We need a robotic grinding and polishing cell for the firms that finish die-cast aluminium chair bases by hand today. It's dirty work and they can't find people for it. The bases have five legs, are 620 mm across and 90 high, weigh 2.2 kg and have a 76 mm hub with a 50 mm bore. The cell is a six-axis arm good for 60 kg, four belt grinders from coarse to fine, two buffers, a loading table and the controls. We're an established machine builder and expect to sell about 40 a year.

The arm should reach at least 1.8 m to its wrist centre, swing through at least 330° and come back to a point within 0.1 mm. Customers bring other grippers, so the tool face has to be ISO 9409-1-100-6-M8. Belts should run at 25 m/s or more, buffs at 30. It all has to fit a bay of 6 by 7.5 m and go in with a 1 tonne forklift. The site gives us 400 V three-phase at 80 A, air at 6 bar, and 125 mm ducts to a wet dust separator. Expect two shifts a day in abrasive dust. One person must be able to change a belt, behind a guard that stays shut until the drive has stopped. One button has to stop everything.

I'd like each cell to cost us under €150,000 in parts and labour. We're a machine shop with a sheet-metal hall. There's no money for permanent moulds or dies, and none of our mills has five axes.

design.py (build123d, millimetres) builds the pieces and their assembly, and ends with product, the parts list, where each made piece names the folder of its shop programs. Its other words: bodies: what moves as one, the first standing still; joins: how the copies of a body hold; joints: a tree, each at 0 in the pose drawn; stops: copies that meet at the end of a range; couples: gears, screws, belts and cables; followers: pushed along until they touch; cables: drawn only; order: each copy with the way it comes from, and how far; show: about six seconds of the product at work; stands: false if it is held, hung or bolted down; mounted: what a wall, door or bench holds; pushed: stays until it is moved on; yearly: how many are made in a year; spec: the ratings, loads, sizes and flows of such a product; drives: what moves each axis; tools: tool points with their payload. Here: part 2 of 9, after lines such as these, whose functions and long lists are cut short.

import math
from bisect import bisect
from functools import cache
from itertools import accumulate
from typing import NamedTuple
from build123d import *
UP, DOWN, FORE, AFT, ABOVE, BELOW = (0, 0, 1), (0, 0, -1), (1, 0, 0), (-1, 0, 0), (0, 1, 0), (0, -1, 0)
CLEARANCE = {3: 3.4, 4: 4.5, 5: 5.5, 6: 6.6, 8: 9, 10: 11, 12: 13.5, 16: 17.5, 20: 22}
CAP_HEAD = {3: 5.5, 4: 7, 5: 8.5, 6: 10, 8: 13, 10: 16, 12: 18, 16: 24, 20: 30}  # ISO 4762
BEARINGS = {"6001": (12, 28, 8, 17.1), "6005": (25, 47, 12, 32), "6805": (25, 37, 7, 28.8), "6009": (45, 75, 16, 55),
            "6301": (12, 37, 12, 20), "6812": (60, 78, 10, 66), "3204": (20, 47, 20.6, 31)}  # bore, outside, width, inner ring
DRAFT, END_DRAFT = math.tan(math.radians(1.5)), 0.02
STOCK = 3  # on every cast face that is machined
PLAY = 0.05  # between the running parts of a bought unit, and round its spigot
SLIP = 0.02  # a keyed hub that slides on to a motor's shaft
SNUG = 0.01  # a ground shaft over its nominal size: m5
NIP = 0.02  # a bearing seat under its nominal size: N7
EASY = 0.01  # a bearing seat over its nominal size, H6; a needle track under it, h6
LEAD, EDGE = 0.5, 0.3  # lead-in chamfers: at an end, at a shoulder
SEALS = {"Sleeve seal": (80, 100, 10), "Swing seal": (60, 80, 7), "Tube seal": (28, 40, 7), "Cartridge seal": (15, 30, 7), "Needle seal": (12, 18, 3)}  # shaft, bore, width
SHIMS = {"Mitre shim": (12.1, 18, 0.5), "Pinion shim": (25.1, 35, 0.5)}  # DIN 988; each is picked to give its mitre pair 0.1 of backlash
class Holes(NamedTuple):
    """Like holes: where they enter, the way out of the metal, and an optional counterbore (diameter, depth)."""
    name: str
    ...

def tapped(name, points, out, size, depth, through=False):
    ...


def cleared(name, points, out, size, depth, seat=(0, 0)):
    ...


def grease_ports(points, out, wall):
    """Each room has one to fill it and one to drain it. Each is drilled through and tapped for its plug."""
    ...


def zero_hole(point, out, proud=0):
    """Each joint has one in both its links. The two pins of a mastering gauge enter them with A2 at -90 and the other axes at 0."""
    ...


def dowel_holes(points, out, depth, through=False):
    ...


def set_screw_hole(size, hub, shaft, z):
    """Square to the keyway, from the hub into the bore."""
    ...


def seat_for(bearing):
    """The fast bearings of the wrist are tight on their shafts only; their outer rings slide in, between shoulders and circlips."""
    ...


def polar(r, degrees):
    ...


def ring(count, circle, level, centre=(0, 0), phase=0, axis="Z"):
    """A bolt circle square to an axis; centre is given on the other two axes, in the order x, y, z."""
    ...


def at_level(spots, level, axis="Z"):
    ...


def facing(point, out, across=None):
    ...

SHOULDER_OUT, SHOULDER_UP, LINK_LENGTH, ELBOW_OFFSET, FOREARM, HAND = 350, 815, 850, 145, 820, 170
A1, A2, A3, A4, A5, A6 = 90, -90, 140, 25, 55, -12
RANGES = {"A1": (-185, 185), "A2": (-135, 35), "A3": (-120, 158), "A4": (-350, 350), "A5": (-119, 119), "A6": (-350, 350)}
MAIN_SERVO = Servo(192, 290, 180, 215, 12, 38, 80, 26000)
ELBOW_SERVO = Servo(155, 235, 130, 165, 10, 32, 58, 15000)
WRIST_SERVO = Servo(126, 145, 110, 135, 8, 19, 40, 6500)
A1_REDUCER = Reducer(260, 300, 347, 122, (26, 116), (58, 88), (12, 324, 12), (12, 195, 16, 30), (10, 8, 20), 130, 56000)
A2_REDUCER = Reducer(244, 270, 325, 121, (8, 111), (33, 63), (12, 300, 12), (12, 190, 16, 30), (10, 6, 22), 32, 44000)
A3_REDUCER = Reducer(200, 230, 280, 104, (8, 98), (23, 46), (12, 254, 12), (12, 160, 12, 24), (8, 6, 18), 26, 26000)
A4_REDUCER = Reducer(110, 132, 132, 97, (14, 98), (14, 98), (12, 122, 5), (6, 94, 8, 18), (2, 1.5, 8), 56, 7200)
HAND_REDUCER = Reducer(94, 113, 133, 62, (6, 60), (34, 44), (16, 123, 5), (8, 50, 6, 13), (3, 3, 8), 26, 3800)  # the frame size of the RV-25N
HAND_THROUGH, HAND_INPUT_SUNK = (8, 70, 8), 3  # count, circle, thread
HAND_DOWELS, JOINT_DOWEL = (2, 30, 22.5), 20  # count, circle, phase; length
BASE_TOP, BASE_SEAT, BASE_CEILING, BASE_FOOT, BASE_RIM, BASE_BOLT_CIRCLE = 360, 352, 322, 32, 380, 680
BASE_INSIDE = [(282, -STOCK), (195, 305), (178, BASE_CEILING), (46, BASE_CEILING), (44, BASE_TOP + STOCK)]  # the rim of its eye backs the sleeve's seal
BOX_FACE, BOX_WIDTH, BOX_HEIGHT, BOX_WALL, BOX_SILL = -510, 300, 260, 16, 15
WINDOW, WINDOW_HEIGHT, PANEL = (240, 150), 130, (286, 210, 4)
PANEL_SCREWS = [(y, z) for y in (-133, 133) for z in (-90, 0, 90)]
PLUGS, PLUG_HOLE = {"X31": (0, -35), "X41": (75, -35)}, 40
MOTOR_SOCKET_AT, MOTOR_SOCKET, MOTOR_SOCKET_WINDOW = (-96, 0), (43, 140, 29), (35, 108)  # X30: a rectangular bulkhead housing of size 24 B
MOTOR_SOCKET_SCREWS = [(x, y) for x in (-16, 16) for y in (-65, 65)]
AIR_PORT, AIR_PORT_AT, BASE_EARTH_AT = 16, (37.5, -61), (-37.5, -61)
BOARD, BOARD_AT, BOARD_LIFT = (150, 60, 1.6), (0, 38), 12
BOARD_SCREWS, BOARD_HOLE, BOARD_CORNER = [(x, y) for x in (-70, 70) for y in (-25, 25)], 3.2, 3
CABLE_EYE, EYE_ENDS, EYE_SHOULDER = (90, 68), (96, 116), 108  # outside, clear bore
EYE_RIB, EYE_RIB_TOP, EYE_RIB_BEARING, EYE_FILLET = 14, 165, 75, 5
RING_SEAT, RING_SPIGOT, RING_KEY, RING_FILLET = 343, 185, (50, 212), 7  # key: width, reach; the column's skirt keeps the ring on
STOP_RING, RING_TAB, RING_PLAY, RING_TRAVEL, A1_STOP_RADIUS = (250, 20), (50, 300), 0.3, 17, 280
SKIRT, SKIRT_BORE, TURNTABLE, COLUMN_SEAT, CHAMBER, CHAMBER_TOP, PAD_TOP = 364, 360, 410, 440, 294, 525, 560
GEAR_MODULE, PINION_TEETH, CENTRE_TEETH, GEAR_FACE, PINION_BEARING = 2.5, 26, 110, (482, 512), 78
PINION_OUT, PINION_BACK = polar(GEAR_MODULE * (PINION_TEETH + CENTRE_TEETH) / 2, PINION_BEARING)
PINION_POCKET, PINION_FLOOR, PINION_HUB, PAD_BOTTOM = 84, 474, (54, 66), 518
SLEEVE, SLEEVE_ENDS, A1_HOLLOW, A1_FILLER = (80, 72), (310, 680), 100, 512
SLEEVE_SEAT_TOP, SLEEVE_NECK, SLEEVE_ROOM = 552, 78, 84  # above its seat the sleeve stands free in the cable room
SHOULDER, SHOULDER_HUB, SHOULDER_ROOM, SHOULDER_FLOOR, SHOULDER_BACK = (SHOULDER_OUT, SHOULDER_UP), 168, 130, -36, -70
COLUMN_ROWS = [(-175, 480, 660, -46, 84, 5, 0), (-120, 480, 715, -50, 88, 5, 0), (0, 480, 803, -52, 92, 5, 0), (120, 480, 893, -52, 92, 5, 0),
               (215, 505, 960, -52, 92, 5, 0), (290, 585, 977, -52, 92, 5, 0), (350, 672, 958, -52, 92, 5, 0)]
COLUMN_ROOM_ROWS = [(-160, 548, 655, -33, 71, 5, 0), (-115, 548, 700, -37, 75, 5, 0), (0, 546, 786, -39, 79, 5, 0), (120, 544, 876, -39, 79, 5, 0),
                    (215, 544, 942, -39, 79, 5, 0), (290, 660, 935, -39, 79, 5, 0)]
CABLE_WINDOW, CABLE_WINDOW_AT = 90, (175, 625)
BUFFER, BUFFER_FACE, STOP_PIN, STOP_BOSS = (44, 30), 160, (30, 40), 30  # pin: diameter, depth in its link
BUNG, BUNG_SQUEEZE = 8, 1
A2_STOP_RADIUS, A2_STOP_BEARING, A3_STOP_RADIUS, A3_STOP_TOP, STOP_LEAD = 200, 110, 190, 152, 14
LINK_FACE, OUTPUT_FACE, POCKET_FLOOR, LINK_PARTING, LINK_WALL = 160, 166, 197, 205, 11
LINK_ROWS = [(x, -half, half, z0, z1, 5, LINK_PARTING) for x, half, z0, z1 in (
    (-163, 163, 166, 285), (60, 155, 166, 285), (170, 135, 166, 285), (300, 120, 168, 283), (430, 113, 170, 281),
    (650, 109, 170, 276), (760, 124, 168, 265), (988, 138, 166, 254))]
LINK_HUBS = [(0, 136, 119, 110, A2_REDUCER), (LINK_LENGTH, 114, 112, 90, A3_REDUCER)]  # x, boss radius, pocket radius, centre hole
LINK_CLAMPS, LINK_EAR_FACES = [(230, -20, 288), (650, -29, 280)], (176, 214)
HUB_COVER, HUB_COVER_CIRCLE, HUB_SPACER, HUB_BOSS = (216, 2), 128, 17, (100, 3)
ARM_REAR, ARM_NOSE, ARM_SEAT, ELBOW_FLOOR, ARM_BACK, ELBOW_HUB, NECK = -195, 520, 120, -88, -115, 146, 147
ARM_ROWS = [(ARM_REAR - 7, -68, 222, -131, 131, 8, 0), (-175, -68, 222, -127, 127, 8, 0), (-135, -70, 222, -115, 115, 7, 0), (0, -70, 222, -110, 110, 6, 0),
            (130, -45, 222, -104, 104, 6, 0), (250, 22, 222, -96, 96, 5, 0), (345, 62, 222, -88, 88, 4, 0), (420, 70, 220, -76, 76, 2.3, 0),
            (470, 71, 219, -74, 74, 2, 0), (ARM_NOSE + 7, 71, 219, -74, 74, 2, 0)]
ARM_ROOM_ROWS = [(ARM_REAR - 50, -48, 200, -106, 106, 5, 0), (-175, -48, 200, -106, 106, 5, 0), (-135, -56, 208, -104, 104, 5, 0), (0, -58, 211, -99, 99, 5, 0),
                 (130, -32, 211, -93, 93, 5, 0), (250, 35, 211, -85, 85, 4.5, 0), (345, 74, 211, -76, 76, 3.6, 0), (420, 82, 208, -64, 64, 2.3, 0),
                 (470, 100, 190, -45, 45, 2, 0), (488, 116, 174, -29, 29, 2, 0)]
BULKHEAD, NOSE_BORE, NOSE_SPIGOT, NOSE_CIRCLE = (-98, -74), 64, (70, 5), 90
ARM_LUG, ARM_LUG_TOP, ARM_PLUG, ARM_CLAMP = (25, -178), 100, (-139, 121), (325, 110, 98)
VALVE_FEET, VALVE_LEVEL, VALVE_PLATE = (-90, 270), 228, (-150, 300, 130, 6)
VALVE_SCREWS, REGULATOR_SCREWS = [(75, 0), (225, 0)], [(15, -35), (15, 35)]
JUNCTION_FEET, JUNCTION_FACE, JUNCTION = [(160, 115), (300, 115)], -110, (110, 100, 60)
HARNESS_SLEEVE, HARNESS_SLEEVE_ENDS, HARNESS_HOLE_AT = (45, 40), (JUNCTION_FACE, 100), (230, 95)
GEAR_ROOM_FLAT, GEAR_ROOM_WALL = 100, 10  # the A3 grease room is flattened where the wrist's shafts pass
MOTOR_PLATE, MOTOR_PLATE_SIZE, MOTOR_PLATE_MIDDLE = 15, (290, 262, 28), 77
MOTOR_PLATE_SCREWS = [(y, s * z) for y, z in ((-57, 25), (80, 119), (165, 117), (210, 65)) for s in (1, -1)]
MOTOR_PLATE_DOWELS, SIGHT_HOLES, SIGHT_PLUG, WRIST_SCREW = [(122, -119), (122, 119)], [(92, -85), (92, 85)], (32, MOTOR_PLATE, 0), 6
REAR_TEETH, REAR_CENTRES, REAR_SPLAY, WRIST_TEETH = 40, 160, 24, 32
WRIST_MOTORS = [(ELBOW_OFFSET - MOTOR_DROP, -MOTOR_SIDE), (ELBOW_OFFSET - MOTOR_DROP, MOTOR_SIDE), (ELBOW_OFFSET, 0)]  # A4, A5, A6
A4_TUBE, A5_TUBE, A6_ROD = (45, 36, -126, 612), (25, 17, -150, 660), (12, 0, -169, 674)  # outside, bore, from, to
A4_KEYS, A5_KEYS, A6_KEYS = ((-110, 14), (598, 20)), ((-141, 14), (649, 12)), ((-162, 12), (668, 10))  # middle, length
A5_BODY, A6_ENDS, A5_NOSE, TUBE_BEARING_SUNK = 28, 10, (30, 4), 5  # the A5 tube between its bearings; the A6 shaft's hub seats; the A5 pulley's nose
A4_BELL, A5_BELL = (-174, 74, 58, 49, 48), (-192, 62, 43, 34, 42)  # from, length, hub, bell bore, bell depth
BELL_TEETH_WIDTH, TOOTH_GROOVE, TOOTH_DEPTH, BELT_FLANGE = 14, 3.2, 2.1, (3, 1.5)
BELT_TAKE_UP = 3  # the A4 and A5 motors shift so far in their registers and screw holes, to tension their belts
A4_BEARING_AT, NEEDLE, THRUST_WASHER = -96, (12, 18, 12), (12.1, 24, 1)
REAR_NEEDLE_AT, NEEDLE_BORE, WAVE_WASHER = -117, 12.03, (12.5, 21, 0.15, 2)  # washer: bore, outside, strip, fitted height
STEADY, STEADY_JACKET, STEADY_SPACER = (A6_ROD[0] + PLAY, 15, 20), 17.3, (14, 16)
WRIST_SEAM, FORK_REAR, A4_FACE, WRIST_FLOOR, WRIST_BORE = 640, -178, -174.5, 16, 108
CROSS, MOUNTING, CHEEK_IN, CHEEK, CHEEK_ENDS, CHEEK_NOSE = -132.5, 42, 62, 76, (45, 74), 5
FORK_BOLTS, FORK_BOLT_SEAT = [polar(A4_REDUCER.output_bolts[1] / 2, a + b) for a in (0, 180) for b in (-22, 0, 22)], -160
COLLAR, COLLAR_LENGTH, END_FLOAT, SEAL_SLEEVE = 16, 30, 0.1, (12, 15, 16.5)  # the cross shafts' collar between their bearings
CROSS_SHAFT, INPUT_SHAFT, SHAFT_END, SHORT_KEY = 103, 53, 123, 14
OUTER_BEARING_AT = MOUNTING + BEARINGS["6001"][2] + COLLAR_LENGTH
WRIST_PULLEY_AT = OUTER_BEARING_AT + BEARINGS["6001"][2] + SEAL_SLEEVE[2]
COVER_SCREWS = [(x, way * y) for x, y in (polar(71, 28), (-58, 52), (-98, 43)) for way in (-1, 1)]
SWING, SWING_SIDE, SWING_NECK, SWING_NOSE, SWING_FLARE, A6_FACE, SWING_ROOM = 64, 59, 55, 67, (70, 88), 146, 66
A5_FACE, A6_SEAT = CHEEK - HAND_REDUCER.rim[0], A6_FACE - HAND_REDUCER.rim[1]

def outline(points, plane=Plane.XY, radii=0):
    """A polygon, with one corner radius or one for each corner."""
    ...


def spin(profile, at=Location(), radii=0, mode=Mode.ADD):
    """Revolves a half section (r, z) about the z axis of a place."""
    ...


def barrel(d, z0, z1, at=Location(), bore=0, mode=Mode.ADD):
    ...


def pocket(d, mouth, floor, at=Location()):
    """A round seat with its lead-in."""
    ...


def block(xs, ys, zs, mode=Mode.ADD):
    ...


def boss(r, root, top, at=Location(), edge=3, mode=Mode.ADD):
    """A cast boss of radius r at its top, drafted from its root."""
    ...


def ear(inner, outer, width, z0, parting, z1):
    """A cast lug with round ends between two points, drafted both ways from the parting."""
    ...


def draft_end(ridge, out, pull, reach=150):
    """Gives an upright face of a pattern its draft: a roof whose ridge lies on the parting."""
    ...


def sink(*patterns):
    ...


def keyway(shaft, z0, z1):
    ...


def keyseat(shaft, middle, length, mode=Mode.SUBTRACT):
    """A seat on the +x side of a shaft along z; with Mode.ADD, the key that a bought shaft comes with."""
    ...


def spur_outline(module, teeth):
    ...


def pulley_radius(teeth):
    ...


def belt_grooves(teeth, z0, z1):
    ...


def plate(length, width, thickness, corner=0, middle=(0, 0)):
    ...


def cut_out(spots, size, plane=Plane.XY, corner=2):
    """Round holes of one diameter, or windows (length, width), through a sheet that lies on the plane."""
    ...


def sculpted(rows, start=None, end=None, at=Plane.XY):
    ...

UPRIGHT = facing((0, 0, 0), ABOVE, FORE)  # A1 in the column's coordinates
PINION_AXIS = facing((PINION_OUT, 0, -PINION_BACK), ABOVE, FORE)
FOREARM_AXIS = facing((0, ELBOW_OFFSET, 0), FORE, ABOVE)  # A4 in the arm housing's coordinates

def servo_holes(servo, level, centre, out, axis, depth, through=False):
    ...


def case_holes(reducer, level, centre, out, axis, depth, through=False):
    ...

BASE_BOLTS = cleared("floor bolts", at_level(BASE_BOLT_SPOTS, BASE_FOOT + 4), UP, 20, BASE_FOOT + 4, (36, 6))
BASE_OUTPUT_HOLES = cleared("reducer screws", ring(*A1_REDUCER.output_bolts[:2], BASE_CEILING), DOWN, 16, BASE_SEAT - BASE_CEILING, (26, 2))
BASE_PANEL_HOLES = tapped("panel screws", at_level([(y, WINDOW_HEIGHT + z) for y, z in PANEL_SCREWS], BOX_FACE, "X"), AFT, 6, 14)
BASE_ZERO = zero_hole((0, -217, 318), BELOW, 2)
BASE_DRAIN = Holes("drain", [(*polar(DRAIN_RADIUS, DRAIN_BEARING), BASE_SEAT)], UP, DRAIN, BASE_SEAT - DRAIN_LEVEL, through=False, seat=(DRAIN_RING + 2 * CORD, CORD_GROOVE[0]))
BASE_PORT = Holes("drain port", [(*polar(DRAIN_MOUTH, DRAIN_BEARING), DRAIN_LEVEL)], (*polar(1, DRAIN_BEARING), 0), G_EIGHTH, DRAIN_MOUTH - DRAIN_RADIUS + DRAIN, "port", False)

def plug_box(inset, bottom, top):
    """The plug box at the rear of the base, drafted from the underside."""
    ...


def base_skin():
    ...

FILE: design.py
def cable_eye():
    """As cast, with its ribs, which grow toward the wall that feeds them."""
    (outside, bore), (low, high), reach = CABLE_EYE, EYE_ENDS, BASE_INSIDE[0][0]
    with BuildPart() as eye:
        with BuildSketch(Plane.XY.offset(low)) as plan:
            Circle(outside / 2)
            Rectangle(2 * reach, EYE_RIB, rotation=EYE_RIB_BEARING)
            fillet(plan.vertices().sort_by_distance((0, 0, 0))[:4], EYE_FILLET)
        extrude(amount=EYE_RIB_TOP - low)
        spin([(bore / 2 - STOCK, low), (reach, low), (reach, EYE_RIB_TOP), (outside / 2 + 2 * EYE_FILLET, high), (bore / 2 + STOCK, high), (bore / 2 - STOCK, high - 2 * STOCK)],
             mode=Mode.INTERSECT)
    return eye.part


@cache
def base_room(prints=0):
    """The hollow of the cone and the plug box; with prints it is the core."""
    (mouth, low), (eye, high) = BASE_INSIDE[0], BASE_INSIDE[-1]
    with BuildPart() as room:
        spin([(0, low), *BASE_INSIDE, (0, high)], radii=(0, 0, 12, 12, 4, 0, 0))
        cone, ribs = room.part, cable_eye()
        add(ribs, mode=Mode.SUBTRACT)
        fillet(new_edges(cone, ribs, combined=room.part), EYE_FILLET)
        add(plug_box(BOX_WALL + 6, low, BOX_HEIGHT - BOX_WALL))
        if prints:
            boss(mouth - DRAFT * prints, low, low - prints, edge=0)
            boss(eye - DRAFT * prints, high, high + prints, edge=0)
    return room.part


@cache
def ring_spigot():
    """What stands above the stop ring's seat: its spigot, with the key toward +x."""
    with BuildSketch() as spigot:
        Circle(RING_SPIGOT)
        Rectangle(RING_KEY[1], RING_KEY[0], align=(Align.MIN, Align.CENTER))
        fillet(spigot.vertices().filter_by(lambda corner: abs(corner.Y) > 1 and corner.X < RING_SPIGOT), RING_FILLET)
    return Pos(0, 0, RING_SEAT) * spigot.face()


def make_base():
    with BuildPart() as base:
        add(base_skin())
        add(base_room(), mode=Mode.SUBTRACT)
        split(bisect_by=Plane.XY)
        split(bisect_by=Plane.XY.offset(BASE_TOP), keep=Keep.BOTTOM)
        block((BOX_FACE - 20, BOX_FACE), (-BOX_WIDTH, BOX_WIDTH), (BOX_SILL, BASE_TOP), Mode.SUBTRACT)
        pocket(A1_REDUCER.output, BASE_TOP, BASE_SEAT)
        pocket(SLEEVE[1], EYE_ENDS[0], EYE_SHOULDER)
        barrel(CABLE_EYE[1], *EYE_ENDS, mode=Mode.SUBTRACT)
        with BuildPart(mode=Mode.SUBTRACT):
            barrel(2 * STOP_RING[0], RING_SEAT, BASE_TOP)
            extrude(ring_spigot(), BASE_TOP - RING_SEAT, dir=UP, mode=Mode.SUBTRACT)
        with BuildSketch(Plane.YZ.offset(BOX_FACE)), Locations((0, WINDOW_HEIGHT)):
            RectangleRounded(*WINDOW, 12)
        extrude(amount=2 * BOX_WALL, mode=Mode.SUBTRACT)
        sink(BASE_BOLTS, BASE_OUTPUT_HOLES, BASE_PANEL_HOLES, BASE_ZERO, BASE_PORT, BASE_DRAIN)
    return base.part


def make_stop_ring():
    (radius, thickness), half, relief = STOP_RING, RING_KEY[0] / 2, RING_FILLET + 1
    flank = [(RING_SPIGOT - 12, half + relief + 2), (RING_SPIGOT - 2, half + relief + 2), (RING_SPIGOT + relief, half), (RING_KEY[1] + 2, half)]
    side = [tuple(Vector(spot).rotate(Axis.Z, RING_TRAVEL))[:2] for spot in flank]
    with BuildPart() as stop_ring:
        barrel(2 * radius, 0, thickness)
        plate(RING_TAB[1], RING_TAB[0], thickness, 5, (RING_TAB[1] / 2, 0))
        barrel(2 * (RING_SPIGOT + RING_PLAY), 0, thickness, mode=Mode.SUBTRACT)
        with BuildSketch() as notch:
            with BuildLine():
                arc = ThreePointArc(side[-1], (math.hypot(*side[-1]), 0), (side[-1][0], -side[-1][1]))
                Polyline(arc @ 1, *((x, -y) for x, y in side[-2::-1]), *side)
            make_face()
        extrude(notch.sketch, thickness, dir=UP, mode=Mode.SUBTRACT)
    return stop_ring.part


PANEL_HOLES = cleared("screws", at_level(PANEL_SCREWS, PANEL[2]), UP, 6, PANEL[2])
STANDOFF_HOLES = tapped("board spacers", at_level([(BOARD_AT[0] + x, BOARD_AT[1] + y) for x, y in BOARD_SCREWS], 0), DOWN, 3, PANEL[2], True)
MOTOR_SOCKET_HOLES = tapped("socket screws", at_level([(MOTOR_SOCKET_AT[0] + x, MOTOR_SOCKET_AT[1] + y) for x, y in MOTOR_SOCKET_SCREWS], PANEL[2]), UP, 4, PANEL[2], True)


def make_plug_panel():
    with BuildPart() as panel:
        plate(*PANEL, 8)
        cut_out(PLUGS.values(), PLUG_HOLE + 0.5)
        cut_out([MOTOR_SOCKET_AT], MOTOR_SOCKET_WINDOW)
        cut_out([AIR_PORT_AT], AIR_PORT + 0.5)
        cut_out([BASE_EARTH_AT], CLEARANCE[6])
        sink(PANEL_HOLES, STANDOFF_HOLES, MOTOR_SOCKET_HOLES)
    return panel.part


def make_resolver_board():
    with BuildPart() as board:
        plate(*BOARD, BOARD_CORNER)
        cut_out(BOARD_SCREWS, BOARD_HOLE)
    return board.part


A2_BUFFER_AT = Vector(SHOULDER) + Vector(polar(A2_STOP_RADIUS, 90 + A2_STOP_BEARING))
COLUMN_SEAT_Z = OUTPUT_FACE - A2_REDUCER.rim[1]
A1_REGISTER, A2_REGISTER = BASE_SEAT + A1_REDUCER.case[1] + 2, OUTPUT_FACE - A2_REDUCER.case[1] - 2
COLUMN_A1_HOLES = case_holes(A1_REDUCER, COLUMN_SEAT, (0, 0), BELOW, "Y", 23)
COLUMN_A2_HOLES = case_holes(A2_REDUCER, COLUMN_SEAT_Z, SHOULDER, UP, "Z", 23)
COLUMN_A1_MOTOR_HOLES = servo_holes(MAIN_SERVO, PAD_TOP, (PINION_OUT, -PINION_BACK), ABOVE, "Y", 23)
COLUMN_A2_MOTOR_HOLES = servo_holes(MAIN_SERVO, SHOULDER_BACK, SHOULDER, DOWN, "Z", 23)
A1_BUFFER_PLACE, A2_BUFFER_PLACE = facing((-A1_STOP_RADIUS, SKIRT, 0), BELOW, FORE), Pos(A2_BUFFER_AT.X, A2_BUFFER_AT.Y, BUFFER_FACE)
COLUMN_PORTS = [grease_ports([(-TURNTABLE / 2, A1_FILLER, 0)], AFT, (TURNTABLE - CHAMBER) / 2 + 1),  # A1, which drains through the base
                grease_ports(ring(2, 230, SHOULDER_BACK, SHOULDER, 90), DOWN, SHOULDER_FLOOR - SHOULDER_BACK)]  # A2
COLUMN_ZEROS = [zero_hole((0, 385, TURNTABLE / 2), UP), zero_hole((SHOULDER_OUT + SHOULDER_HUB, SHOULDER_UP, 80), FORE, 3)]
PAD_HALF = MAIN_SERVO.flange / 2 + 4


@cache
def column_skin():
    with BuildPart() as skin:
        add(sculpted(COLUMN_ROWS, start=(22, "flat")))
        draft_end((COLUMN_ROWS[0][0] + 0.3, PAD_TOP, 0), AFT, UP)
        spin([(0, SKIRT - 12), (TURNTABLE / 2, SKIRT - 12), (TURNTABLE / 2, PAD_TOP - 22), (0, PAD_TOP)], UPRIGHT, (0, 0, 16, 0))
        draft_end((0, SKIRT - 5.8, 0), BELOW, UP, TURNTABLE / 2 + 5)
        spin([(0, SHOULDER_BACK - STOCK), (SHOULDER_HUB - 2, SHOULDER_BACK - STOCK), (SHOULDER_HUB, 0),
              (SHOULDER_HUB - 3, COLUMN_SEAT_Z + STOCK), (0, COLUMN_SEAT_Z + STOCK)], Pos(*SHOULDER))
        for z, half, low, high in ((-20, PAD_HALF + 7, PAD_BOTTOM - 7, PAD_TOP + 10), (-PINION_BACK - PAD_HALF, PAD_HALF, PAD_BOTTOM, PAD_TOP + STOCK)):  # the A1 motor's pad
            with BuildSketch(Plane.XY.offset(z)):
                add(outline([(PINION_OUT - half, low), (PINION_OUT + half, low), (PINION_OUT + half, high), (PINION_OUT - half, high)], radii=(12, 12, 2, 2)))
        loft(ruled=True)
        for z, half in ((-120, PINION_POCKET / 2 + 14), (-PINION_BACK - PINION_POCKET / 2 - 12, PINION_POCKET / 2 + 11)):  # the pinion's bulge under it
            with BuildSketch(Plane.XY.offset(z)), Locations((PINION_OUT, PINION_FLOOR + PINION_POCKET / 2 - 6)):
                RectangleRounded(2 * half, 2 * half - 10, 20)
        loft(ruled=True)
        boss(STOP_BOSS, 60, BUFFER_FACE + STOCK, Pos(A2_BUFFER_AT), 2)
        add(ear((15 - TURNTABLE / 2, SKIRT + 26), (-A1_STOP_RADIUS - 10, SKIRT + 26), 62, -STOP_BOSS, 0, STOP_BOSS))  # carries the A1 buffer
    return skin.part


@cache
def column_rooms(prints=0):
    """The cable room with the A1 gear chamber, and the A2 gear chamber; with prints they are the two cores."""
    with BuildPart() as cable_room:
        add(sculpted(COLUMN_ROOM_ROWS, start=(14, "flat")))
        barrel(2 * SHOULDER_HUB - 14, -100, 100, Pos(*SHOULDER), mode=Mode.SUBTRACT)
        boss(STOP_BOSS - 4, 100, 68, Pos(A2_BUFFER_AT), mode=Mode.SUBTRACT)
        spin([(0, -60 - prints), (CABLE_WINDOW / 2 - DRAFT * (60 + prints), -60 - prints), (CABLE_WINDOW / 2, 0),
              (CABLE_WINDOW / 2 - DRAFT * (100 + prints), 100 + prints), (0, 100 + prints)], Pos(*CABLE_WINDOW_AT))
        neck, room = SLEEVE[0] / 2 - STOCK, SLEEVE_ROOM / 2
        spin([(0, SKIRT - 24 - prints), (SKIRT_BORE / 2, SKIRT - 14 - prints), (SKIRT_BORE / 2, COLUMN_SEAT - STOCK), (CHAMBER / 2, COLUMN_SEAT - STOCK),
              (CHAMBER / 2, CHAMBER_TOP - 4), (neck, CHAMBER_TOP), (neck, SLEEVE_SEAT_TOP - 5), (room, SLEEVE_SEAT_TOP), (room, SLEEVE_ENDS[1] + STOCK),
              (0, SLEEVE_ENDS[1] + SLEEVE_ROOM)], UPRIGHT, (0, 0, 2, 0, 5, 0, 0, 0, 0, 0))
        with BuildPart(mode=Mode.PRIVATE) as pinion_room:
            barrel(PINION_POCKET - 2 * STOCK, PINION_FLOOR + STOCK, PAD_TOP + 10, PINION_AXIS)
        add(pinion_room.part & column_skin())
    with BuildPart() as gear_room:
        front, back, neck = COLUMN_SEAT_Z + STOCK + prints, SHOULDER_BACK - STOCK - prints, MAIN_SERVO.spigot / 2 - STOCK
        spin([(0, back), (neck - DRAFT * (SHOULDER_FLOOR - back), back), (neck, SHOULDER_FLOOR), (SHOULDER_ROOM + 1, SHOULDER_FLOOR), (SHOULDER_ROOM + 2, 0),
              (SHOULDER_ROOM + 2 - DRAFT * front, front), (0, front)], Pos(*SHOULDER), (0, 0, 0, 8, 0, 0, 0))
    return cable_room.part, gear_room.part


def make_column():
    with BuildPart() as column:
        add(column_skin())
        add(column_rooms(), mode=Mode.SUBTRACT)
        barrel(2 * (A1_STOP_RADIUS + 60), SKIRT - 20, SKIRT, UPRIGHT, mode=Mode.SUBTRACT)
        barrel(SKIRT_BORE - 6, COLUMN_SEAT - 10, COLUMN_SEAT, UPRIGHT, mode=Mode.SUBTRACT)
        pocket(A1_REDUCER.body, COLUMN_SEAT, A1_REGISTER, UPRIGHT)
        barrel(SLEEVE[0], CHAMBER_TOP - 5, SLEEVE_SEAT_TOP, UPRIGHT, mode=Mode.SUBTRACT)
        block((PINION_OUT - 130, PINION_OUT + 130), (PAD_TOP, PAD_TOP + 15), (-PINION_BACK + PAD_HALF, -PINION_BACK - 130), Mode.SUBTRACT)
        pocket(MAIN_SERVO.spigot, PAD_TOP, PAD_TOP - 4, PINION_AXIS)
        barrel(PINION_POCKET, PINION_FLOOR, PAD_TOP, PINION_AXIS, mode=Mode.SUBTRACT)
        barrel(2 * SHOULDER_HUB, COLUMN_SEAT_Z, COLUMN_SEAT_Z + 10, Pos(*SHOULDER), mode=Mode.SUBTRACT)
        pocket(A2_REDUCER.body, COLUMN_SEAT_Z, A2_REGISTER, Pos(*SHOULDER))
        barrel(2 * SHOULDER_HUB, SHOULDER_BACK - 10, SHOULDER_BACK, Pos(*SHOULDER), mode=Mode.SUBTRACT)
        pocket(MAIN_SERVO.spigot, SHOULDER_BACK, SHOULDER_FLOOR + 1, Pos(*SHOULDER))
        barrel(2 * STOP_BOSS + 4, 0, 10, A2_BUFFER_PLACE, mode=Mode.SUBTRACT)
        for place in (A1_BUFFER_PLACE, A2_BUFFER_PLACE):
            pocket(STOP_PIN[0], 0, -STOP_PIN[1], place)
        sink(COLUMN_A1_HOLES, COLUMN_A2_HOLES, COLUMN_A1_MOTOR_HOLES, COLUMN_A2_MOTOR_HOLES, *COLUMN_PORTS, *COLUMN_ZEROS)
    return column.part


STOP_PIN_FIT = STOP_PIN[0] + 0.04
STOP_PIN_PROFILE = [(0, -STOP_PIN[1]), (STOP_PIN_FIT / 2 - 1, -STOP_PIN[1]), (STOP_PIN_FIT / 2, 2 - STOP_PIN[1]), (STOP_PIN_FIT / 2, BUFFER[1] - 1), (STOP_PIN_FIT / 2 - 1, BUFFER[1]), (0, BUFFER[1])]


@cache
def make_stop_pin():
    with BuildPart() as pin:
        spin(STOP_PIN_PROFILE)
    return pin.part


def stepped(steps, bore=(), stock=None):
    """The half section of a shaft along z, from its steps (diameter, from, to) and the line of its bore, with lead-ins at the ends and shoulders; stock lies on each step of a blank."""
    diameters, line = [0, *(d for d, *_ in steps), 0], []
    for (d, start, end), over, before, after in zip(steps, stock or [0] * len(steps), diameters, diameters[2:]):
        r, (low, high) = d / 2 + over, ((EDGE if beside else LEAD) + over for beside in (before, after))
        line += [(r - low, start), (r, start + low)] if before < d else [(r, start)]
        line += [(r, end - high), (r - high, end)] if after < d else [(r, end)]
    inside = list(bore) or [(0, steps[0][1]), (0, steps[-1][2])]
    return [inside[0], *line, *inside[:0:-1]]


SLEEVE_LENGTH, SLEEVE_TRACK, SLEEVE_SEAT, SLEEVE_BODY, TIGHT = SLEEVE_ENDS[1] - SLEEVE_ENDS[0], 65, 33, 82, 0.06
SLEEVE_NECK_AT, SLEEVE_MOUTH = SLEEVE_SEAT_TOP - SLEEVE_ENDS[0], (76, 6)  # the mouth is flared where the cables enter: diameter, depth
SLEEVE_STEPS = [(SLEEVE[0] - 2 * PLAY, 0, SLEEVE_TRACK), (SLEEVE_BODY, SLEEVE_TRACK, SLEEVE_NECK_AT - SLEEVE_SEAT), (SLEEVE[0] + TIGHT, SLEEVE_NECK_AT - SLEEVE_SEAT, SLEEVE_NECK_AT),
                (SLEEVE_NECK, SLEEVE_NECK_AT, SLEEVE_LENGTH)]
SLEEVE_BORE = [(SLEEVE_MOUTH[0] / 2, 0), (SLEEVE[1] / 2, SLEEVE_MOUTH[1]), (SLEEVE[1] / 2, SLEEVE_LENGTH)]


def make_cable_sleeve():  # its lower end is the seal's track, hardened and ground (DIN 3760)
    with BuildPart() as sleeve:
        spin(stepped(SLEEVE_STEPS, SLEEVE_BORE))
    return sleeve.part


# Each cable's diameter and its place (x, z) in the bungs: A1 and A2 motors and resolvers, harness, resolver trunk, conduit
LANES = [(12, (15, -21)), (7, (11, 26)), (12, (25, -7)), (7, (19, 20)), (24, (-11, -17)), (10, (25, 9)), (24, (-11, 17))]


@cache
def make_cable_bung():  # one is squeezed round the cables in the top of the sleeve, where it also keeps dust from the resolver board, and one in the base's eye
    with BuildPart() as bung:
        barrel(SLEEVE[1] + BUNG_SQUEEZE, 0, BUNG)
        for d, (x, z) in LANES:  # a knife cut from the rim lets each cable in, and is not drawn
            barrel(d - BUNG_SQUEEZE, 0, BUNG, Pos(x, -z), mode=Mode.SUBTRACT)
    return bung.part


PINION_WIDTH, PINION_TIP = GEAR_FACE[1] - GEAR_FACE[0] + 4, GEAR_MODULE * (PINION_TEETH / 2 + 1)
PINION_BORE, PINION_SET_HOLE = MAIN_SERVO.shaft + SLIP, set_screw_hole(8, PINION_HUB[0], MAIN_SERVO.shaft, (PINION_WIDTH + PINION_HUB[1]) / 2)
PINION_PROFILE = [(PINION_BORE / 2, 0), (PINION_TIP, 0), (PINION_TIP, PINION_WIDTH), (PINION_HUB[0] / 2, PINION_WIDTH), (PINION_HUB[0] / 2, PINION_HUB[1] - 1),
                  (PINION_HUB[0] / 2 - 1, PINION_HUB[1]), (PINION_BORE / 2 + LEAD, PINION_HUB[1]), (PINION_BORE / 2, PINION_HUB[1] - LEAD)]


def make_a1_pinion():  # it slides on over the key, so that no pressing force goes through the motor's bearings
    with BuildPart() as pinion:
        extrude(spur_outline(GEAR_MODULE, PINION_TEETH), PINION_WIDTH, dir=UP)
        barrel(PINION_HUB[0], 0, PINION_HUB[1])
        spin(PINION_PROFILE, mode=Mode.INTERSECT)
        keyway(MAIN_SERVO.shaft, 0, PINION_HUB[1])
        sink(PINION_SET_HOLE)
    return pinion.part


LINK_SEAT = POCKET_FLOOR - 2
LINK_BOLTS = [cleared("reducer screws", ring(*unit.output_bolts[:2], POCKET_FLOOR, (x, 0)), UP, unit.output_bolts[2], POCKET_FLOOR - OUTPUT_FACE,
                      (CAP_HEAD[unit.output_bolts[2]] + 2, POCKET_FLOOR - LINK_SEAT)) for x, *_, unit in LINK_HUBS]
HUB_COVER_SCREWS = [polar(HUB_COVER_CIRCLE / 2, bearing) for bearing in (45, 165, 285)]
LINK_SPACER_HOLES = Holes("cover spacers", [(x + u, v, POCKET_FLOOR) for x, *_ in LINK_HUBS for u, v in HUB_COVER_SCREWS], UP, 5, 12, "tapped", False, (11, POCKET_FLOOR - LINK_SEAT))
LINK_CLAMP_HOLES = [tapped("conduit clamp", [spot], UP, 8, 14) for spot in LINK_CLAMPS]
A3_BUFFER_AT = (LINK_LENGTH - A3_STOP_RADIUS, 0, LINK_FACE + 4)
A3_BUFFER_PLACE, LINK_BOSS = facing(A3_BUFFER_AT, DOWN, FORE), STOP_BOSS - 4
LINK_ZEROS = [zero_hole((x, row[1] - 1, LINK_PARTING), BELOW, 1) for x, row in ((0, LINK_ROWS[0]), (LINK_LENGTH, LINK_ROWS[-1]))]
LINK_EARS = (A2_STOP_BEARING + RANGES["A2"][0] - A2 - STOP_LEAD, A2_STOP_BEARING + RANGES["A2"][1] - A2 + STOP_LEAD)


@cache
def link_skin():
    with BuildPart() as skin:
        add(sculpted(LINK_ROWS, start=(-LINK_ROWS[0][0], "z"), end=(LINK_ROWS[-1][0] - LINK_LENGTH, "z")))
        for x, radius, *_ in LINK_HUBS:
            boss(radius, LINK_PARTING - 8, LINK_FACE - STOCK, Pos(x, 0), 2)
        for x, y, z in LINK_CLAMPS:
            boss(14, z - 20, z + 2, Pos(x, y), 1)
        boss(LINK_BOSS, 185, A3_BUFFER_AT[2] - 2, Pos(*A3_BUFFER_AT[:2]), 1)
        for bearing in LINK_EARS:  # these meet the A2 buffer just beyond the range
            add(ear(polar(150, bearing), polar(A2_STOP_RADIUS, bearing), 40, LINK_EAR_FACES[0], LINK_PARTING, LINK_EAR_FACES[1]))
    return skin.part


@cache
def link_room(prints=0):
    """The hollow shank, its cable ways and the two hub pockets; with prints it is the core."""
    rows = [(x, y0 + LINK_WALL, y1 - LINK_WALL, z0 + LINK_WALL, z1 - LINK_WALL, n, mid) for x, y0, y1, z0, z1, n, mid in LINK_ROWS[1:-1]]
    with BuildPart() as room:
        add(sculpted([*rows, (810, *rows[-1][1:])]))
        for x, radius, hollow, *_ in LINK_HUBS:
            barrel(2 * max(radius, hollow + 12), 150, 300, Pos(x, 0), mode=Mode.SUBTRACT)
        for x, y, z in LINK_CLAMPS:
            boss(12, z, z - 26, Pos(x, y), mode=Mode.SUBTRACT)
        boss(LINK_BOSS - 2, 170, 213, Pos(*A3_BUFFER_AT[:2]), mode=Mode.SUBTRACT)
        for (x, _, hollow, eye, _), way, top in zip(LINK_HUBS, (1, -1), (262, 250)):
            extrude(outline([(-36, 202), (36, 202), (34, top), (-34, top)], Plane.YZ.offset(x + way * 90), 12), way * 65)
            low, rim = LINK_FACE - STOCK - prints, 290
            spin([(0, low), (eye / 2 - DRAFT * (POCKET_FLOOR - low), low), (eye / 2, POCKET_FLOOR), (hollow, POCKET_FLOOR), (hollow + 3, rim),
                  (hollow, rim + prints + 1), (0, rim + prints + 1)], Pos(x, 0), (0, 0, 0, 6, 0, 0, 0))
    return room.part


def make_link_arm():
    with BuildPart() as link:
        add(link_skin())
        add(link_room(), mode=Mode.SUBTRACT)
        split(bisect_by=Plane.XY.offset(LINK_FACE))
        for x, *_, unit in LINK_HUBS:
            pocket(unit.output, LINK_FACE, OUTPUT_FACE, Pos(x, 0))
        for x, y, z in LINK_CLAMPS:
            barrel(32, z, z + 5, Pos(x, y), mode=Mode.SUBTRACT)
        barrel(2 * LINK_BOSS + 4, 0, 5, A3_BUFFER_PLACE, mode=Mode.SUBTRACT)
        pocket(STOP_PIN[0], 0, -STOP_PIN[1], A3_BUFFER_PLACE)
        sink(*LINK_BOLTS, LINK_SPACER_HOLES, *LINK_CLAMP_HOLES, *LINK_ZEROS)
    return link.part


@cache
def make_hub_cover():
    with BuildPart() as cover:
        barrel(HUB_COVER[0], 0, HUB_COVER[1])
        cut_out(HUB_COVER_SCREWS, CLEARANCE[5])
    return cover.part


@cache
def make_hub_boss():
    with BuildPart() as disc:
        barrel(HUB_BOSS[0], 0, HUB_BOSS[1])
    return disc.part


ARM_CASE_HOLES = case_holes(A3_REDUCER, ARM_SEAT, (0, 0), UP, "Z", 25)
ARM_MOTOR_HOLES = servo_holes(ELBOW_SERVO, ARM_BACK, (0, 0), DOWN, "Z", 19)
ARM_NOSE_HOLES = tapped("wrist screws", ring(8, NOSE_CIRCLE, ARM_NOSE, (ELBOW_OFFSET, 0), 22.5, "X"), FORE, 8, 17)
ARM_REAR_HOLES = tapped("motor plate screws", at_level(MOTOR_PLATE_SCREWS, ARM_REAR, "X"), AFT, 6, 13)
ARM_VALVE_HOLES = tapped("valve plate screws", [(x, VALVE_LEVEL, 0) for x in VALVE_FEET], ABOVE, 8, 16)
ARM_JUNCTION_HOLES = tapped("junction box screws", at_level(JUNCTION_FEET, JUNCTION_FACE), DOWN, 6, 12)
ARM_CLAMP_HOLE = tapped("conduit clamp", [ARM_CLAMP], UP, 8, 14)
ARM_PLUG_HOLE = tapped("inspection plug", [(*ARM_PLUG, ARM_SEAT)], UP, 20, 22, True)

ARM_DOWEL_HOLES = dowel_holes(at_level(MOTOR_PLATE_DOWELS, ARM_REAR, "X"), AFT, JOINT_DOWEL / 2 + 1)
ARM_PORTS = grease_ports(ring(2, 172, ARM_BACK, phase=90), DOWN, ELBOW_FLOOR - ARM_BACK + 1)
ARM_ZERO = zero_hole((0, -ELBOW_HUB, ARM_SEAT - 9), BELOW, 3)
HARNESS_HOLE = HARNESS_SLEEVE[0] + 0.1
A3_STOPS = [polar(A3_STOP_RADIUS, bearing) for bearing in (RANGES["A3"][1] - 180 + STOP_LEAD, RANGES["A3"][0] + 180 - STOP_LEAD)]
A3_REGISTER, A4_BEARING_FLOOR = 80, A4_BEARING_AT + BEARINGS["6009"][2]


@cache
def arm_skin():
    with BuildPart() as skin:
        add(sculpted(ARM_ROWS))
        for x, way in ((ARM_REAR, -1), (ARM_NOSE, 1)):  # the end faces' stock, drafted
            draft_end((x + way * (STOCK + 2.5), 0, 0), (way, 0, 0), UP)
        spin([(0, ARM_BACK - STOCK), (108, ARM_BACK - STOCK), (112, -95), (ELBOW_HUB - 2, -50), (ELBOW_HUB, 0), (ELBOW_HUB - 3, ARM_SEAT + STOCK), (0, ARM_SEAT + STOCK)],
             radii=(0, 0, 0, 25, 0, 0, 0))
        add(ear((ARM_LUG[0] * 0.8, ARM_LUG[1] * 0.8), ARM_LUG, 44, -15, 0, ARM_LUG_TOP))
        add(ear(Vector(A3_STOPS[0]) * 0.85, A3_STOPS[0], 44, -15, 0, A3_STOP_TOP))  # the A3 buffer meets these two just beyond the range
        boss(22, 92, A3_STOP_TOP, Pos(*A3_STOPS[1]))
        boss(13, 70, ARM_CLAMP[2] + 2, Pos(*ARM_CLAMP[:2]), 1)
        boss(19, 100, ARM_SEAT + STOCK, Pos(*ARM_PLUG), 1)
        for spot in JUNCTION_FEET:
            boss(12, -80, JUNCTION_FACE - 2, Pos(*spot), 1)
        for x in VALVE_FEET:
            spin([(0, 214), (16, 214), (16, VALVE_LEVEL + 2), (0, VALVE_LEVEL + STOCK)], Pos(x, 0) * UPRIGHT)
    return skin.part


def elbow_room(wall=0):
    """The A3 reducer's grease room, or the outside of its wall."""
    flat, radius = GEAR_ROOM_FLAT + wall, ELBOW_HUB - 12 + wall
    with BuildPart() as room:
        if wall:
            spin([(0, -130), (96 + wall, -130), (96 + wall, ELBOW_FLOOR - wall / 2), (radius - 1, -46), (radius, 0), (radius - 3, 130), (0, 130)], radii=(0, 0, 0, 25, 0, 0, 0))
        else:
            spin([(0, ELBOW_FLOOR), (96, ELBOW_FLOOR), (radius - 1, -42), (radius, 0), (radius - 3, 86), (0, 86)], radii=(0, 10, 25, 0, 8, 0))
        extrude(outline([(flat - 3, -140), (flat, 0), (flat - 1, 36 - wall / 2), (flat + 60, 76 - wall / 2), (flat + 60, -140)], Plane.YZ, (0, 0, 6, 0, 0)), ELBOW_HUB + 10, both=True, mode=Mode.SUBTRACT)
    return room.part


@cache
def arm_rooms(prints=0):
    """The dry belt chamber with the shaft tunnel, and the A3 grease room; with prints they are the two cores."""
    with BuildPart() as dry_room:
        add(sculpted(ARM_ROOM_ROWS))
        add(elbow_room(GEAR_ROOM_WALL), mode=Mode.SUBTRACT)
        extrude(outline([(BULKHEAD[0] + 1, -130), (BULKHEAD[1] - 1, -130), (BULKHEAD[1] + 2, 0), (BULKHEAD[1] - 1, 130), (BULKHEAD[0] + 1, 130), (BULKHEAD[0] - 2, 0)],
                        Plane.XZ.offset(-60)), -172, mode=Mode.SUBTRACT)
        boss(11, 100, 66, Pos(*ARM_CLAMP[:2]), mode=Mode.SUBTRACT)
        for spot in JUNCTION_FEET[:1]:
            boss(10, -110, -86, Pos(*spot), mode=Mode.SUBTRACT)
        boss(14, 230, 200, Pos(VALVE_FEET[1], 0) * UPRIGHT, mode=Mode.SUBTRACT)
        barrel(NOSE_BORE + 2, BULKHEAD[0] - 10, BULKHEAD[1] + 10, FOREARM_AXIS)
        spin([(0, 470), (NOSE_BORE / 2, 470), (NOSE_BORE / 2, ARM_NOSE + 8 + prints), (0, ARM_NOSE + 10 + prints)], FOREARM_AXIS)
    with BuildPart() as gear_room:
        add(elbow_room())
        for radius, root, top in ((A3_REDUCER.body / 2 - STOCK, 60, ARM_SEAT + STOCK + prints), (ELBOW_SERVO.spigot / 2 - STOCK, -80, ARM_BACK - STOCK - prints)):
            boss(radius - DRAFT * abs(top - root), root, top, edge=0)
    return dry_room.part, gear_room.part


def make_arm_housing():
    with BuildPart() as housing:
        add(arm_skin())
        add(arm_rooms(), mode=Mode.SUBTRACT)
        split(bisect_by=Plane.YZ.offset(ARM_REAR))
        split(bisect_by=Plane.YZ.offset(ARM_NOSE), keep=Keep.BOTTOM)
        barrel(2 * ELBOW_HUB - 2, ARM_SEAT, ARM_SEAT + 40, mode=Mode.SUBTRACT)
        pocket(A3_REDUCER.body, ARM_SEAT, A3_REGISTER)
        barrel(224, ARM_BACK - 10, ARM_BACK, mode=Mode.SUBTRACT)
        pocket(ELBOW_SERVO.spigot, ARM_BACK, ELBOW_FLOOR + 1)
        pocket(NOSE_SPIGOT[0], ARM_NOSE, ARM_NOSE - NOSE_SPIGOT[1] - 1, FOREARM_AXIS)
        barrel(seat_for("6009"), BULKHEAD[0] - 5, A4_BEARING_FLOOR, FOREARM_AXIS, mode=Mode.SUBTRACT)
        barrel(42, ARM_SEAT, ARM_SEAT + 10, Pos(*ARM_PLUG), mode=Mode.SUBTRACT)
        barrel(30, ARM_CLAMP[2], ARM_CLAMP[2] + 5, Pos(*ARM_CLAMP[:2]), mode=Mode.SUBTRACT)
        barrel(HARNESS_HOLE, JUNCTION_FACE, -JUNCTION_FACE, Pos(*HARNESS_HOLE_AT), mode=Mode.SUBTRACT)
        for spot in JUNCTION_FEET:
            barrel(30, JUNCTION_FACE - 5, JUNCTION_FACE, Pos(*spot), mode=Mode.SUBTRACT)
        for x in VALVE_FEET:
            barrel(36, VALVE_LEVEL, VALVE_LEVEL + 5, Pos(x, 0) * UPRIGHT, mode=Mode.SUBTRACT)
        sink(ARM_CASE_HOLES, ARM_MOTOR_HOLES, ARM_NOSE_HOLES, ARM_REAR_HOLES, ARM_VALVE_HOLES, ARM_JUNCTION_HOLES, ARM_CLAMP_HOLE, ARM_PLUG_HOLE)
        sink(ARM_DOWEL_HOLES, ARM_PORTS, ARM_ZERO)
    return housing.part


def make_harness_sleeve():  # takes the harness across the housing, and keeps its hollow shut
    with BuildPart() as sleeve:
        barrel(HARNESS_SLEEVE[0], *HARNESS_SLEEVE_ENDS, bore=HARNESS_SLEEVE[1])
    return sleeve.part


# The motor plate lies on z = 0; its x is the housing's y, and its y the housing's -z.
MOTOR_PLATE_SPOTS = [(y, -z) for y, z in WRIST_MOTORS]
MOTOR_REGISTERS = [WRIST_SERVO.spigot + slack for slack in (BELT_TAKE_UP, BELT_TAKE_UP, 0)]
MOTOR_PLATE_HOLES = cleared("housing screws", at_level(MOTOR_PLATE_SCREWS, MOTOR_PLATE), UP, 6, MOTOR_PLATE, (11, 6.5))
MOTOR_PLATE_THREADS = tapped("motor screws", [p for spot in MOTOR_PLATE_SPOTS for p in ring(4, WRIST_SERVO.circle, MOTOR_PLATE, spot, 45)], UP, WRIST_SCREW, MOTOR_PLATE, True)
MOTOR_PLATE_PINS = dowel_holes(at_level(MOTOR_PLATE_DOWELS, MOTOR_PLATE), UP, MOTOR_PLATE, True)


def make_motor_plate():
    with BuildPart() as motor_plate:
        plate(*MOTOR_PLATE_SIZE[:2], MOTOR_PLATE, MOTOR_PLATE_SIZE[2], (MOTOR_PLATE_MIDDLE, 0))
        for spot, register in zip(MOTOR_PLATE_SPOTS, MOTOR_REGISTERS):
            pocket(register, MOTOR_PLATE, -1, Pos(*spot))
        for spot in SIGHT_HOLES:  # a hook holds the belt open here while its motor goes in, and a probe tries its tension
            barrel(SIGHT_PLUG[0], 0, MOTOR_PLATE, Pos(*spot), mode=Mode.SUBTRACT)
        sink(MOTOR_PLATE_HOLES, MOTOR_PLATE_THREADS, MOTOR_PLATE_PINS)
    return motor_plate.part


VALVE_PLATE_HOLES = cleared("housing screws", [(x, 0, VALVE_PLATE[3]) for x in VALVE_FEET], UP, 8, VALVE_PLATE[3])
VALVE_PLATE_THREADS = tapped("valve screws", at_level(VALVE_SCREWS + REGULATOR_SCREWS, VALVE_PLATE[3]), UP, 5, VALVE_PLATE[3], True)


def make_valve_plate():
    rear, front, width, thickness = VALVE_PLATE
    with BuildPart() as valve_plate:
        plate(front - rear, width, thickness, 10, ((front + rear) / 2, 0))
        sink(VALVE_PLATE_HOLES, VALVE_PLATE_THREADS)
    return valve_plate.part


def keyed_shaft(steps, size, keys, bore=()):
    with BuildPart() as part:
        spin(stepped(steps, bore))
        for middle, length in keys:
            keyseat(size, middle, length)
    return part.part


def steps_of(diameters, *levels):
    return list(zip(diameters, levels, levels[1:]))


A4_STEPS = [(A4_TUBE[0] + SNUG, *A4_TUBE[2:])]
A4_SEAT_REAR = (BEARINGS["6805"][1] + SLIP, A4_TUBE[2], A4_TUBE[2] + BEARINGS["6805"][2] + 1)  # the bearing comes on the A5 tube, and floats here

# The A5 tube is located at its front, by the 6005 between its shoulder and its pinion.
TUBE_BEARING_AT = FOREARM + A4_FACE - TUBE_BEARING_SUNK - BEARINGS["6005"][2]
A5_STEPS = steps_of((A5_TUBE[0] + SNUG, A5_BODY, A5_TUBE[0] + SNUG), A5_TUBE[2], A4_TUBE[2] + BEARINGS["6805"][2], TUBE_BEARING_AT, A5_TUBE[3])
A5_PINION_BACK = FOREARM + CROSS - TUBE_BEARING_AT - BEARINGS["6005"][2] - SHIMS["Pinion shim"][2]
# Each needle seat (N6) holds a seal behind its bush. The rear one lies clear of the pulley's hub. The front one stays close to the A6 pinion:
# the A5 pinion over it slides on, keyed and bonded with retaining compound, so that its hub does not close the seat.
NEEDLES_AT, NEEDLE_SEAL = (REAR_NEEDLE_AT, A5_TUBE[3] - NEEDLE[2]), SEALS["Needle seal"][2]
A5_SEATS = [(NEEDLE[1] - NIP, z - NEEDLE_SEAL, z + NEEDLE[2]) for z in NEEDLES_AT]
NEEDLE_WAY = NEEDLE[1] + 0.2
STEADY_AT = (A5_SEATS[0][2] + A5_SEATS[1][1] - STEADY[2]) / 2
SPACER_TUBE = STEADY_AT - A5_SEATS[0][2] - LEAD

# The A6 shaft is located at its front too: a wave washer at the rear draws its pinion against a thrust washer on the tube's end, and takes up what the two grow apart.
THRUST_AT = (A5_TUBE[2] - PLAY - THRUST_WASHER[2], A5_TUBE[3] + PLAY)
A6_SHOULDERS = (THRUST_AT[0] - WAVE_WASHER[3], THRUST_AT[1] + THRUST_WASHER[2] + SHIMS["Mitre shim"][2])
A6_STEPS = steps_of((A6_ENDS + SNUG, A6_ROD[0] - EASY, A6_ENDS + SNUG), A6_ROD[2], *A6_SHOULDERS, A6_ROD[3])
A6_PINION_BACK = FOREARM + CROSS - A6_SHOULDERS[1]

# The short shafts: bearings, gears and pulleys are pressed home on a collar, on a shim or on the seal's sleeve.
SMALL_JOURNAL, WHEEL_BACK = A6_ROD[0] + SNUG, MOUNTING - SHIMS["Mitre shim"][2]
CROSS_STEPS = steps_of((SMALL_JOURNAL, COLLAR, SMALL_JOURNAL), SHAFT_END - CROSS_SHAFT, OUTER_BEARING_AT - COLLAR_LENGTH, OUTER_BEARING_AT, SHAFT_END)
A5_INPUT_STEPS = steps_of((SMALL_JOURNAL, COLLAR, SMALL_JOURNAL), SHAFT_END - INPUT_SHAFT, A5_FACE + HAND_REDUCER.length - HAND_INPUT_SUNK, WRIST_PULLEY_AT, SHAFT_END)
A6_INPUT_STEPS = steps_of((SMALL_JOURNAL, COLLAR, A6_ROD[0] - SLIP), SHAFT_END - CROSS_SHAFT, MOUNTING + BEARINGS["6301"][2], A6_FACE - HAND_REDUCER.length, SHAFT_END)
CROSS_KEYS, INPUT_KEYS = (((SHAFT_END - length + 9, SHORT_KEY), (SHAFT_END - 9, SHORT_KEY)) for length in (CROSS_SHAFT, INPUT_SHAFT))


def a4_bore(stock=0):
    (d, mouth, floor), r = A4_SEAT_REAR, A4_TUBE[1] / 2
    return [(d / 2 + EDGE, mouth), (d / 2 - stock, mouth + EDGE + stock), (d / 2 - stock, floor), (r, floor), (r, A4_TUBE[3])]


def a5_bore(stock=0):
    (rear, rear_mouth, rear_floor), (front, front_floor, mouth), r, way = *A5_SEATS, A5_TUBE[1] / 2, NEEDLE_WAY / 2
    return [(way + EDGE, A5_TUBE[2]), (way, A5_TUBE[2] + EDGE), (way, rear_mouth - 1), (rear / 2 - stock, rear_mouth), (rear / 2 - stock, rear_floor), (r, rear_floor),
            (r, front_floor), (front / 2 - stock, front_floor), (front / 2 - stock, mouth - EDGE - stock), (front / 2 + EDGE, mouth)]


def make_a4_tube():
    return keyed_shaft(A4_STEPS, A4_TUBE[0], A4_KEYS, a4_bore())


def make_a5_tube():
    return keyed_shaft(A5_STEPS, A5_TUBE[0], A5_KEYS, a5_bore())


@cache
def make_steady_spacer():
    return make_ring(*STEADY_SPACER, SPACER_TUBE)


def make_a6_shaft():
    return keyed_shaft(A6_STEPS, A6_ENDS, A6_KEYS)


@cache
def make_cross_shaft():
    return keyed_shaft(CROSS_STEPS, A6_ROD[0], CROSS_KEYS)


def make_a5_input_shaft():
    return keyed_shaft(A5_INPUT_STEPS, A6_ROD[0], INPUT_KEYS)


def make_a6_input_shaft():
    return keyed_shaft(A6_INPUT_STEPS, A6_ROD[0], CROSS_KEYS)


def bush_profile(bore, outside, length, lead=LEAD):
    return [(bore / 2, 0), (outside / 2 - lead, 0), (outside / 2, lead), (outside / 2, length - lead), (outside / 2 - lead, length), (bore / 2 + lead, length), (bore / 2, length - lead)]


def bell_profile(bell, shaft, nose=None):
    """A nose (diameter, length) stops the hub on the inner ring of the bearing ahead."""
    _, length, hub, bore, depth = bell
    seat, rim, (lip, thick) = round(shaft * (1 - 0.002), 2) / 2, pulley_radius(REAR_TEETH), BELT_FLANGE  # shrunk on
    end = length + (nose[1] if nose else 0)
    return [(bore / 2, 0), (rim, 0), (rim, BELL_TEETH_WIDTH), (rim + lip, BELL_TEETH_WIDTH), (rim + lip, BELL_TEETH_WIDTH + thick), (hub / 2, BELL_TEETH_WIDTH + thick),
            (hub / 2, length - LEAD), (hub / 2 - LEAD, length), *([(nose[0] / 2, length), (nose[0] / 2, end)] if nose else []),
            (seat + LEAD, end), (seat, end - LEAD), (seat, depth), (bore / 2, depth)]


def bell_pulley(bell, shaft, nose=None):
    with BuildPart() as pulley:
        spin(bell_profile(bell, shaft, nose))
        belt_grooves(REAR_TEETH, 0, BELL_TEETH_WIDTH)
        keyway(shaft, 0, bell[1] + A5_NOSE[1])
    return pulley.part


def make_a4_pulley():
    return bell_pulley(A4_BELL, A4_TUBE[0])


def make_a5_pulley():
    return bell_pulley(A5_BELL, A5_TUBE[0], A5_NOSE)


WRIST_LENGTH, A4_SEAT = WRIST_SEAM - ARM_NOSE, FOREARM + A4_FACE - A4_REDUCER.case[1] - ARM_NOSE
WRIST_PROFILE = [(29, -NOSE_SPIGOT[1]), (NOSE_SPIGOT[0] / 2 - LEAD, -NOSE_SPIGOT[1]), (NOSE_SPIGOT[0] / 2 - 0.02, LEAD - NOSE_SPIGOT[1]), (NOSE_SPIGOT[0] / 2 - 0.02, 0),
                 (NECK / 2 - 1.5, 0), (NECK / 2, 1.5), (NECK / 2, WRIST_LENGTH - 1), (NECK / 2 - 1, WRIST_LENGTH), (A4_REDUCER.body / 2 + LEAD, WRIST_LENGTH),
                 (A4_REDUCER.body / 2, WRIST_LENGTH - LEAD), (A4_REDUCER.body / 2, A4_SEAT), (WRIST_BORE / 2, A4_SEAT), (WRIST_BORE / 2, WRIST_FLOOR), (29, WRIST_FLOOR)]
WRIST_BOLTS = cleared("arm screws", ring(8, NOSE_CIRCLE, WRIST_FLOOR, phase=22.5), UP, 8, WRIST_FLOOR)
WRIST_CASE_HOLES = case_holes(A4_REDUCER, A4_SEAT, (0, 0), UP, "Z", 18)
WRIST_ZERO = zero_hole((NECK / 2, 0, A4_SEAT - 10), FORE)


def make_wrist_housing():
    with BuildPart() as housing:
        spin(WRIST_PROFILE)
        sink(WRIST_BOLTS, WRIST_CASE_HOLES, WRIST_ZERO)
    return housing.part


CHEEK_CIRCLES = [(CROSS, 0, CHEEK_ENDS[0]), (CHEEK_NOSE, 0, CHEEK_ENDS[1])]
FORK_MOUTH = -90
FORK_SCREW_HOLES = cleared("reducer screws", at_level(FORK_BOLTS, FORK_MOUTH, "X"), FORE, 8, FORK_MOUTH - A4_FACE, (14, FORK_MOUTH - FORK_BOLT_SEAT))
FORK_CASE_HOLES = case_holes(HAND_REDUCER, CHEEK, (0, 0), UP, "Z", CHEEK - CHEEK_IN, True)
FORK_COVER_HOLES = [tapped("cover screws", at_level(COVER_SCREWS, side * CHEEK), (0, 0, side), 5, CHEEK - CHEEK_IN, True) for side in (1, -1)]
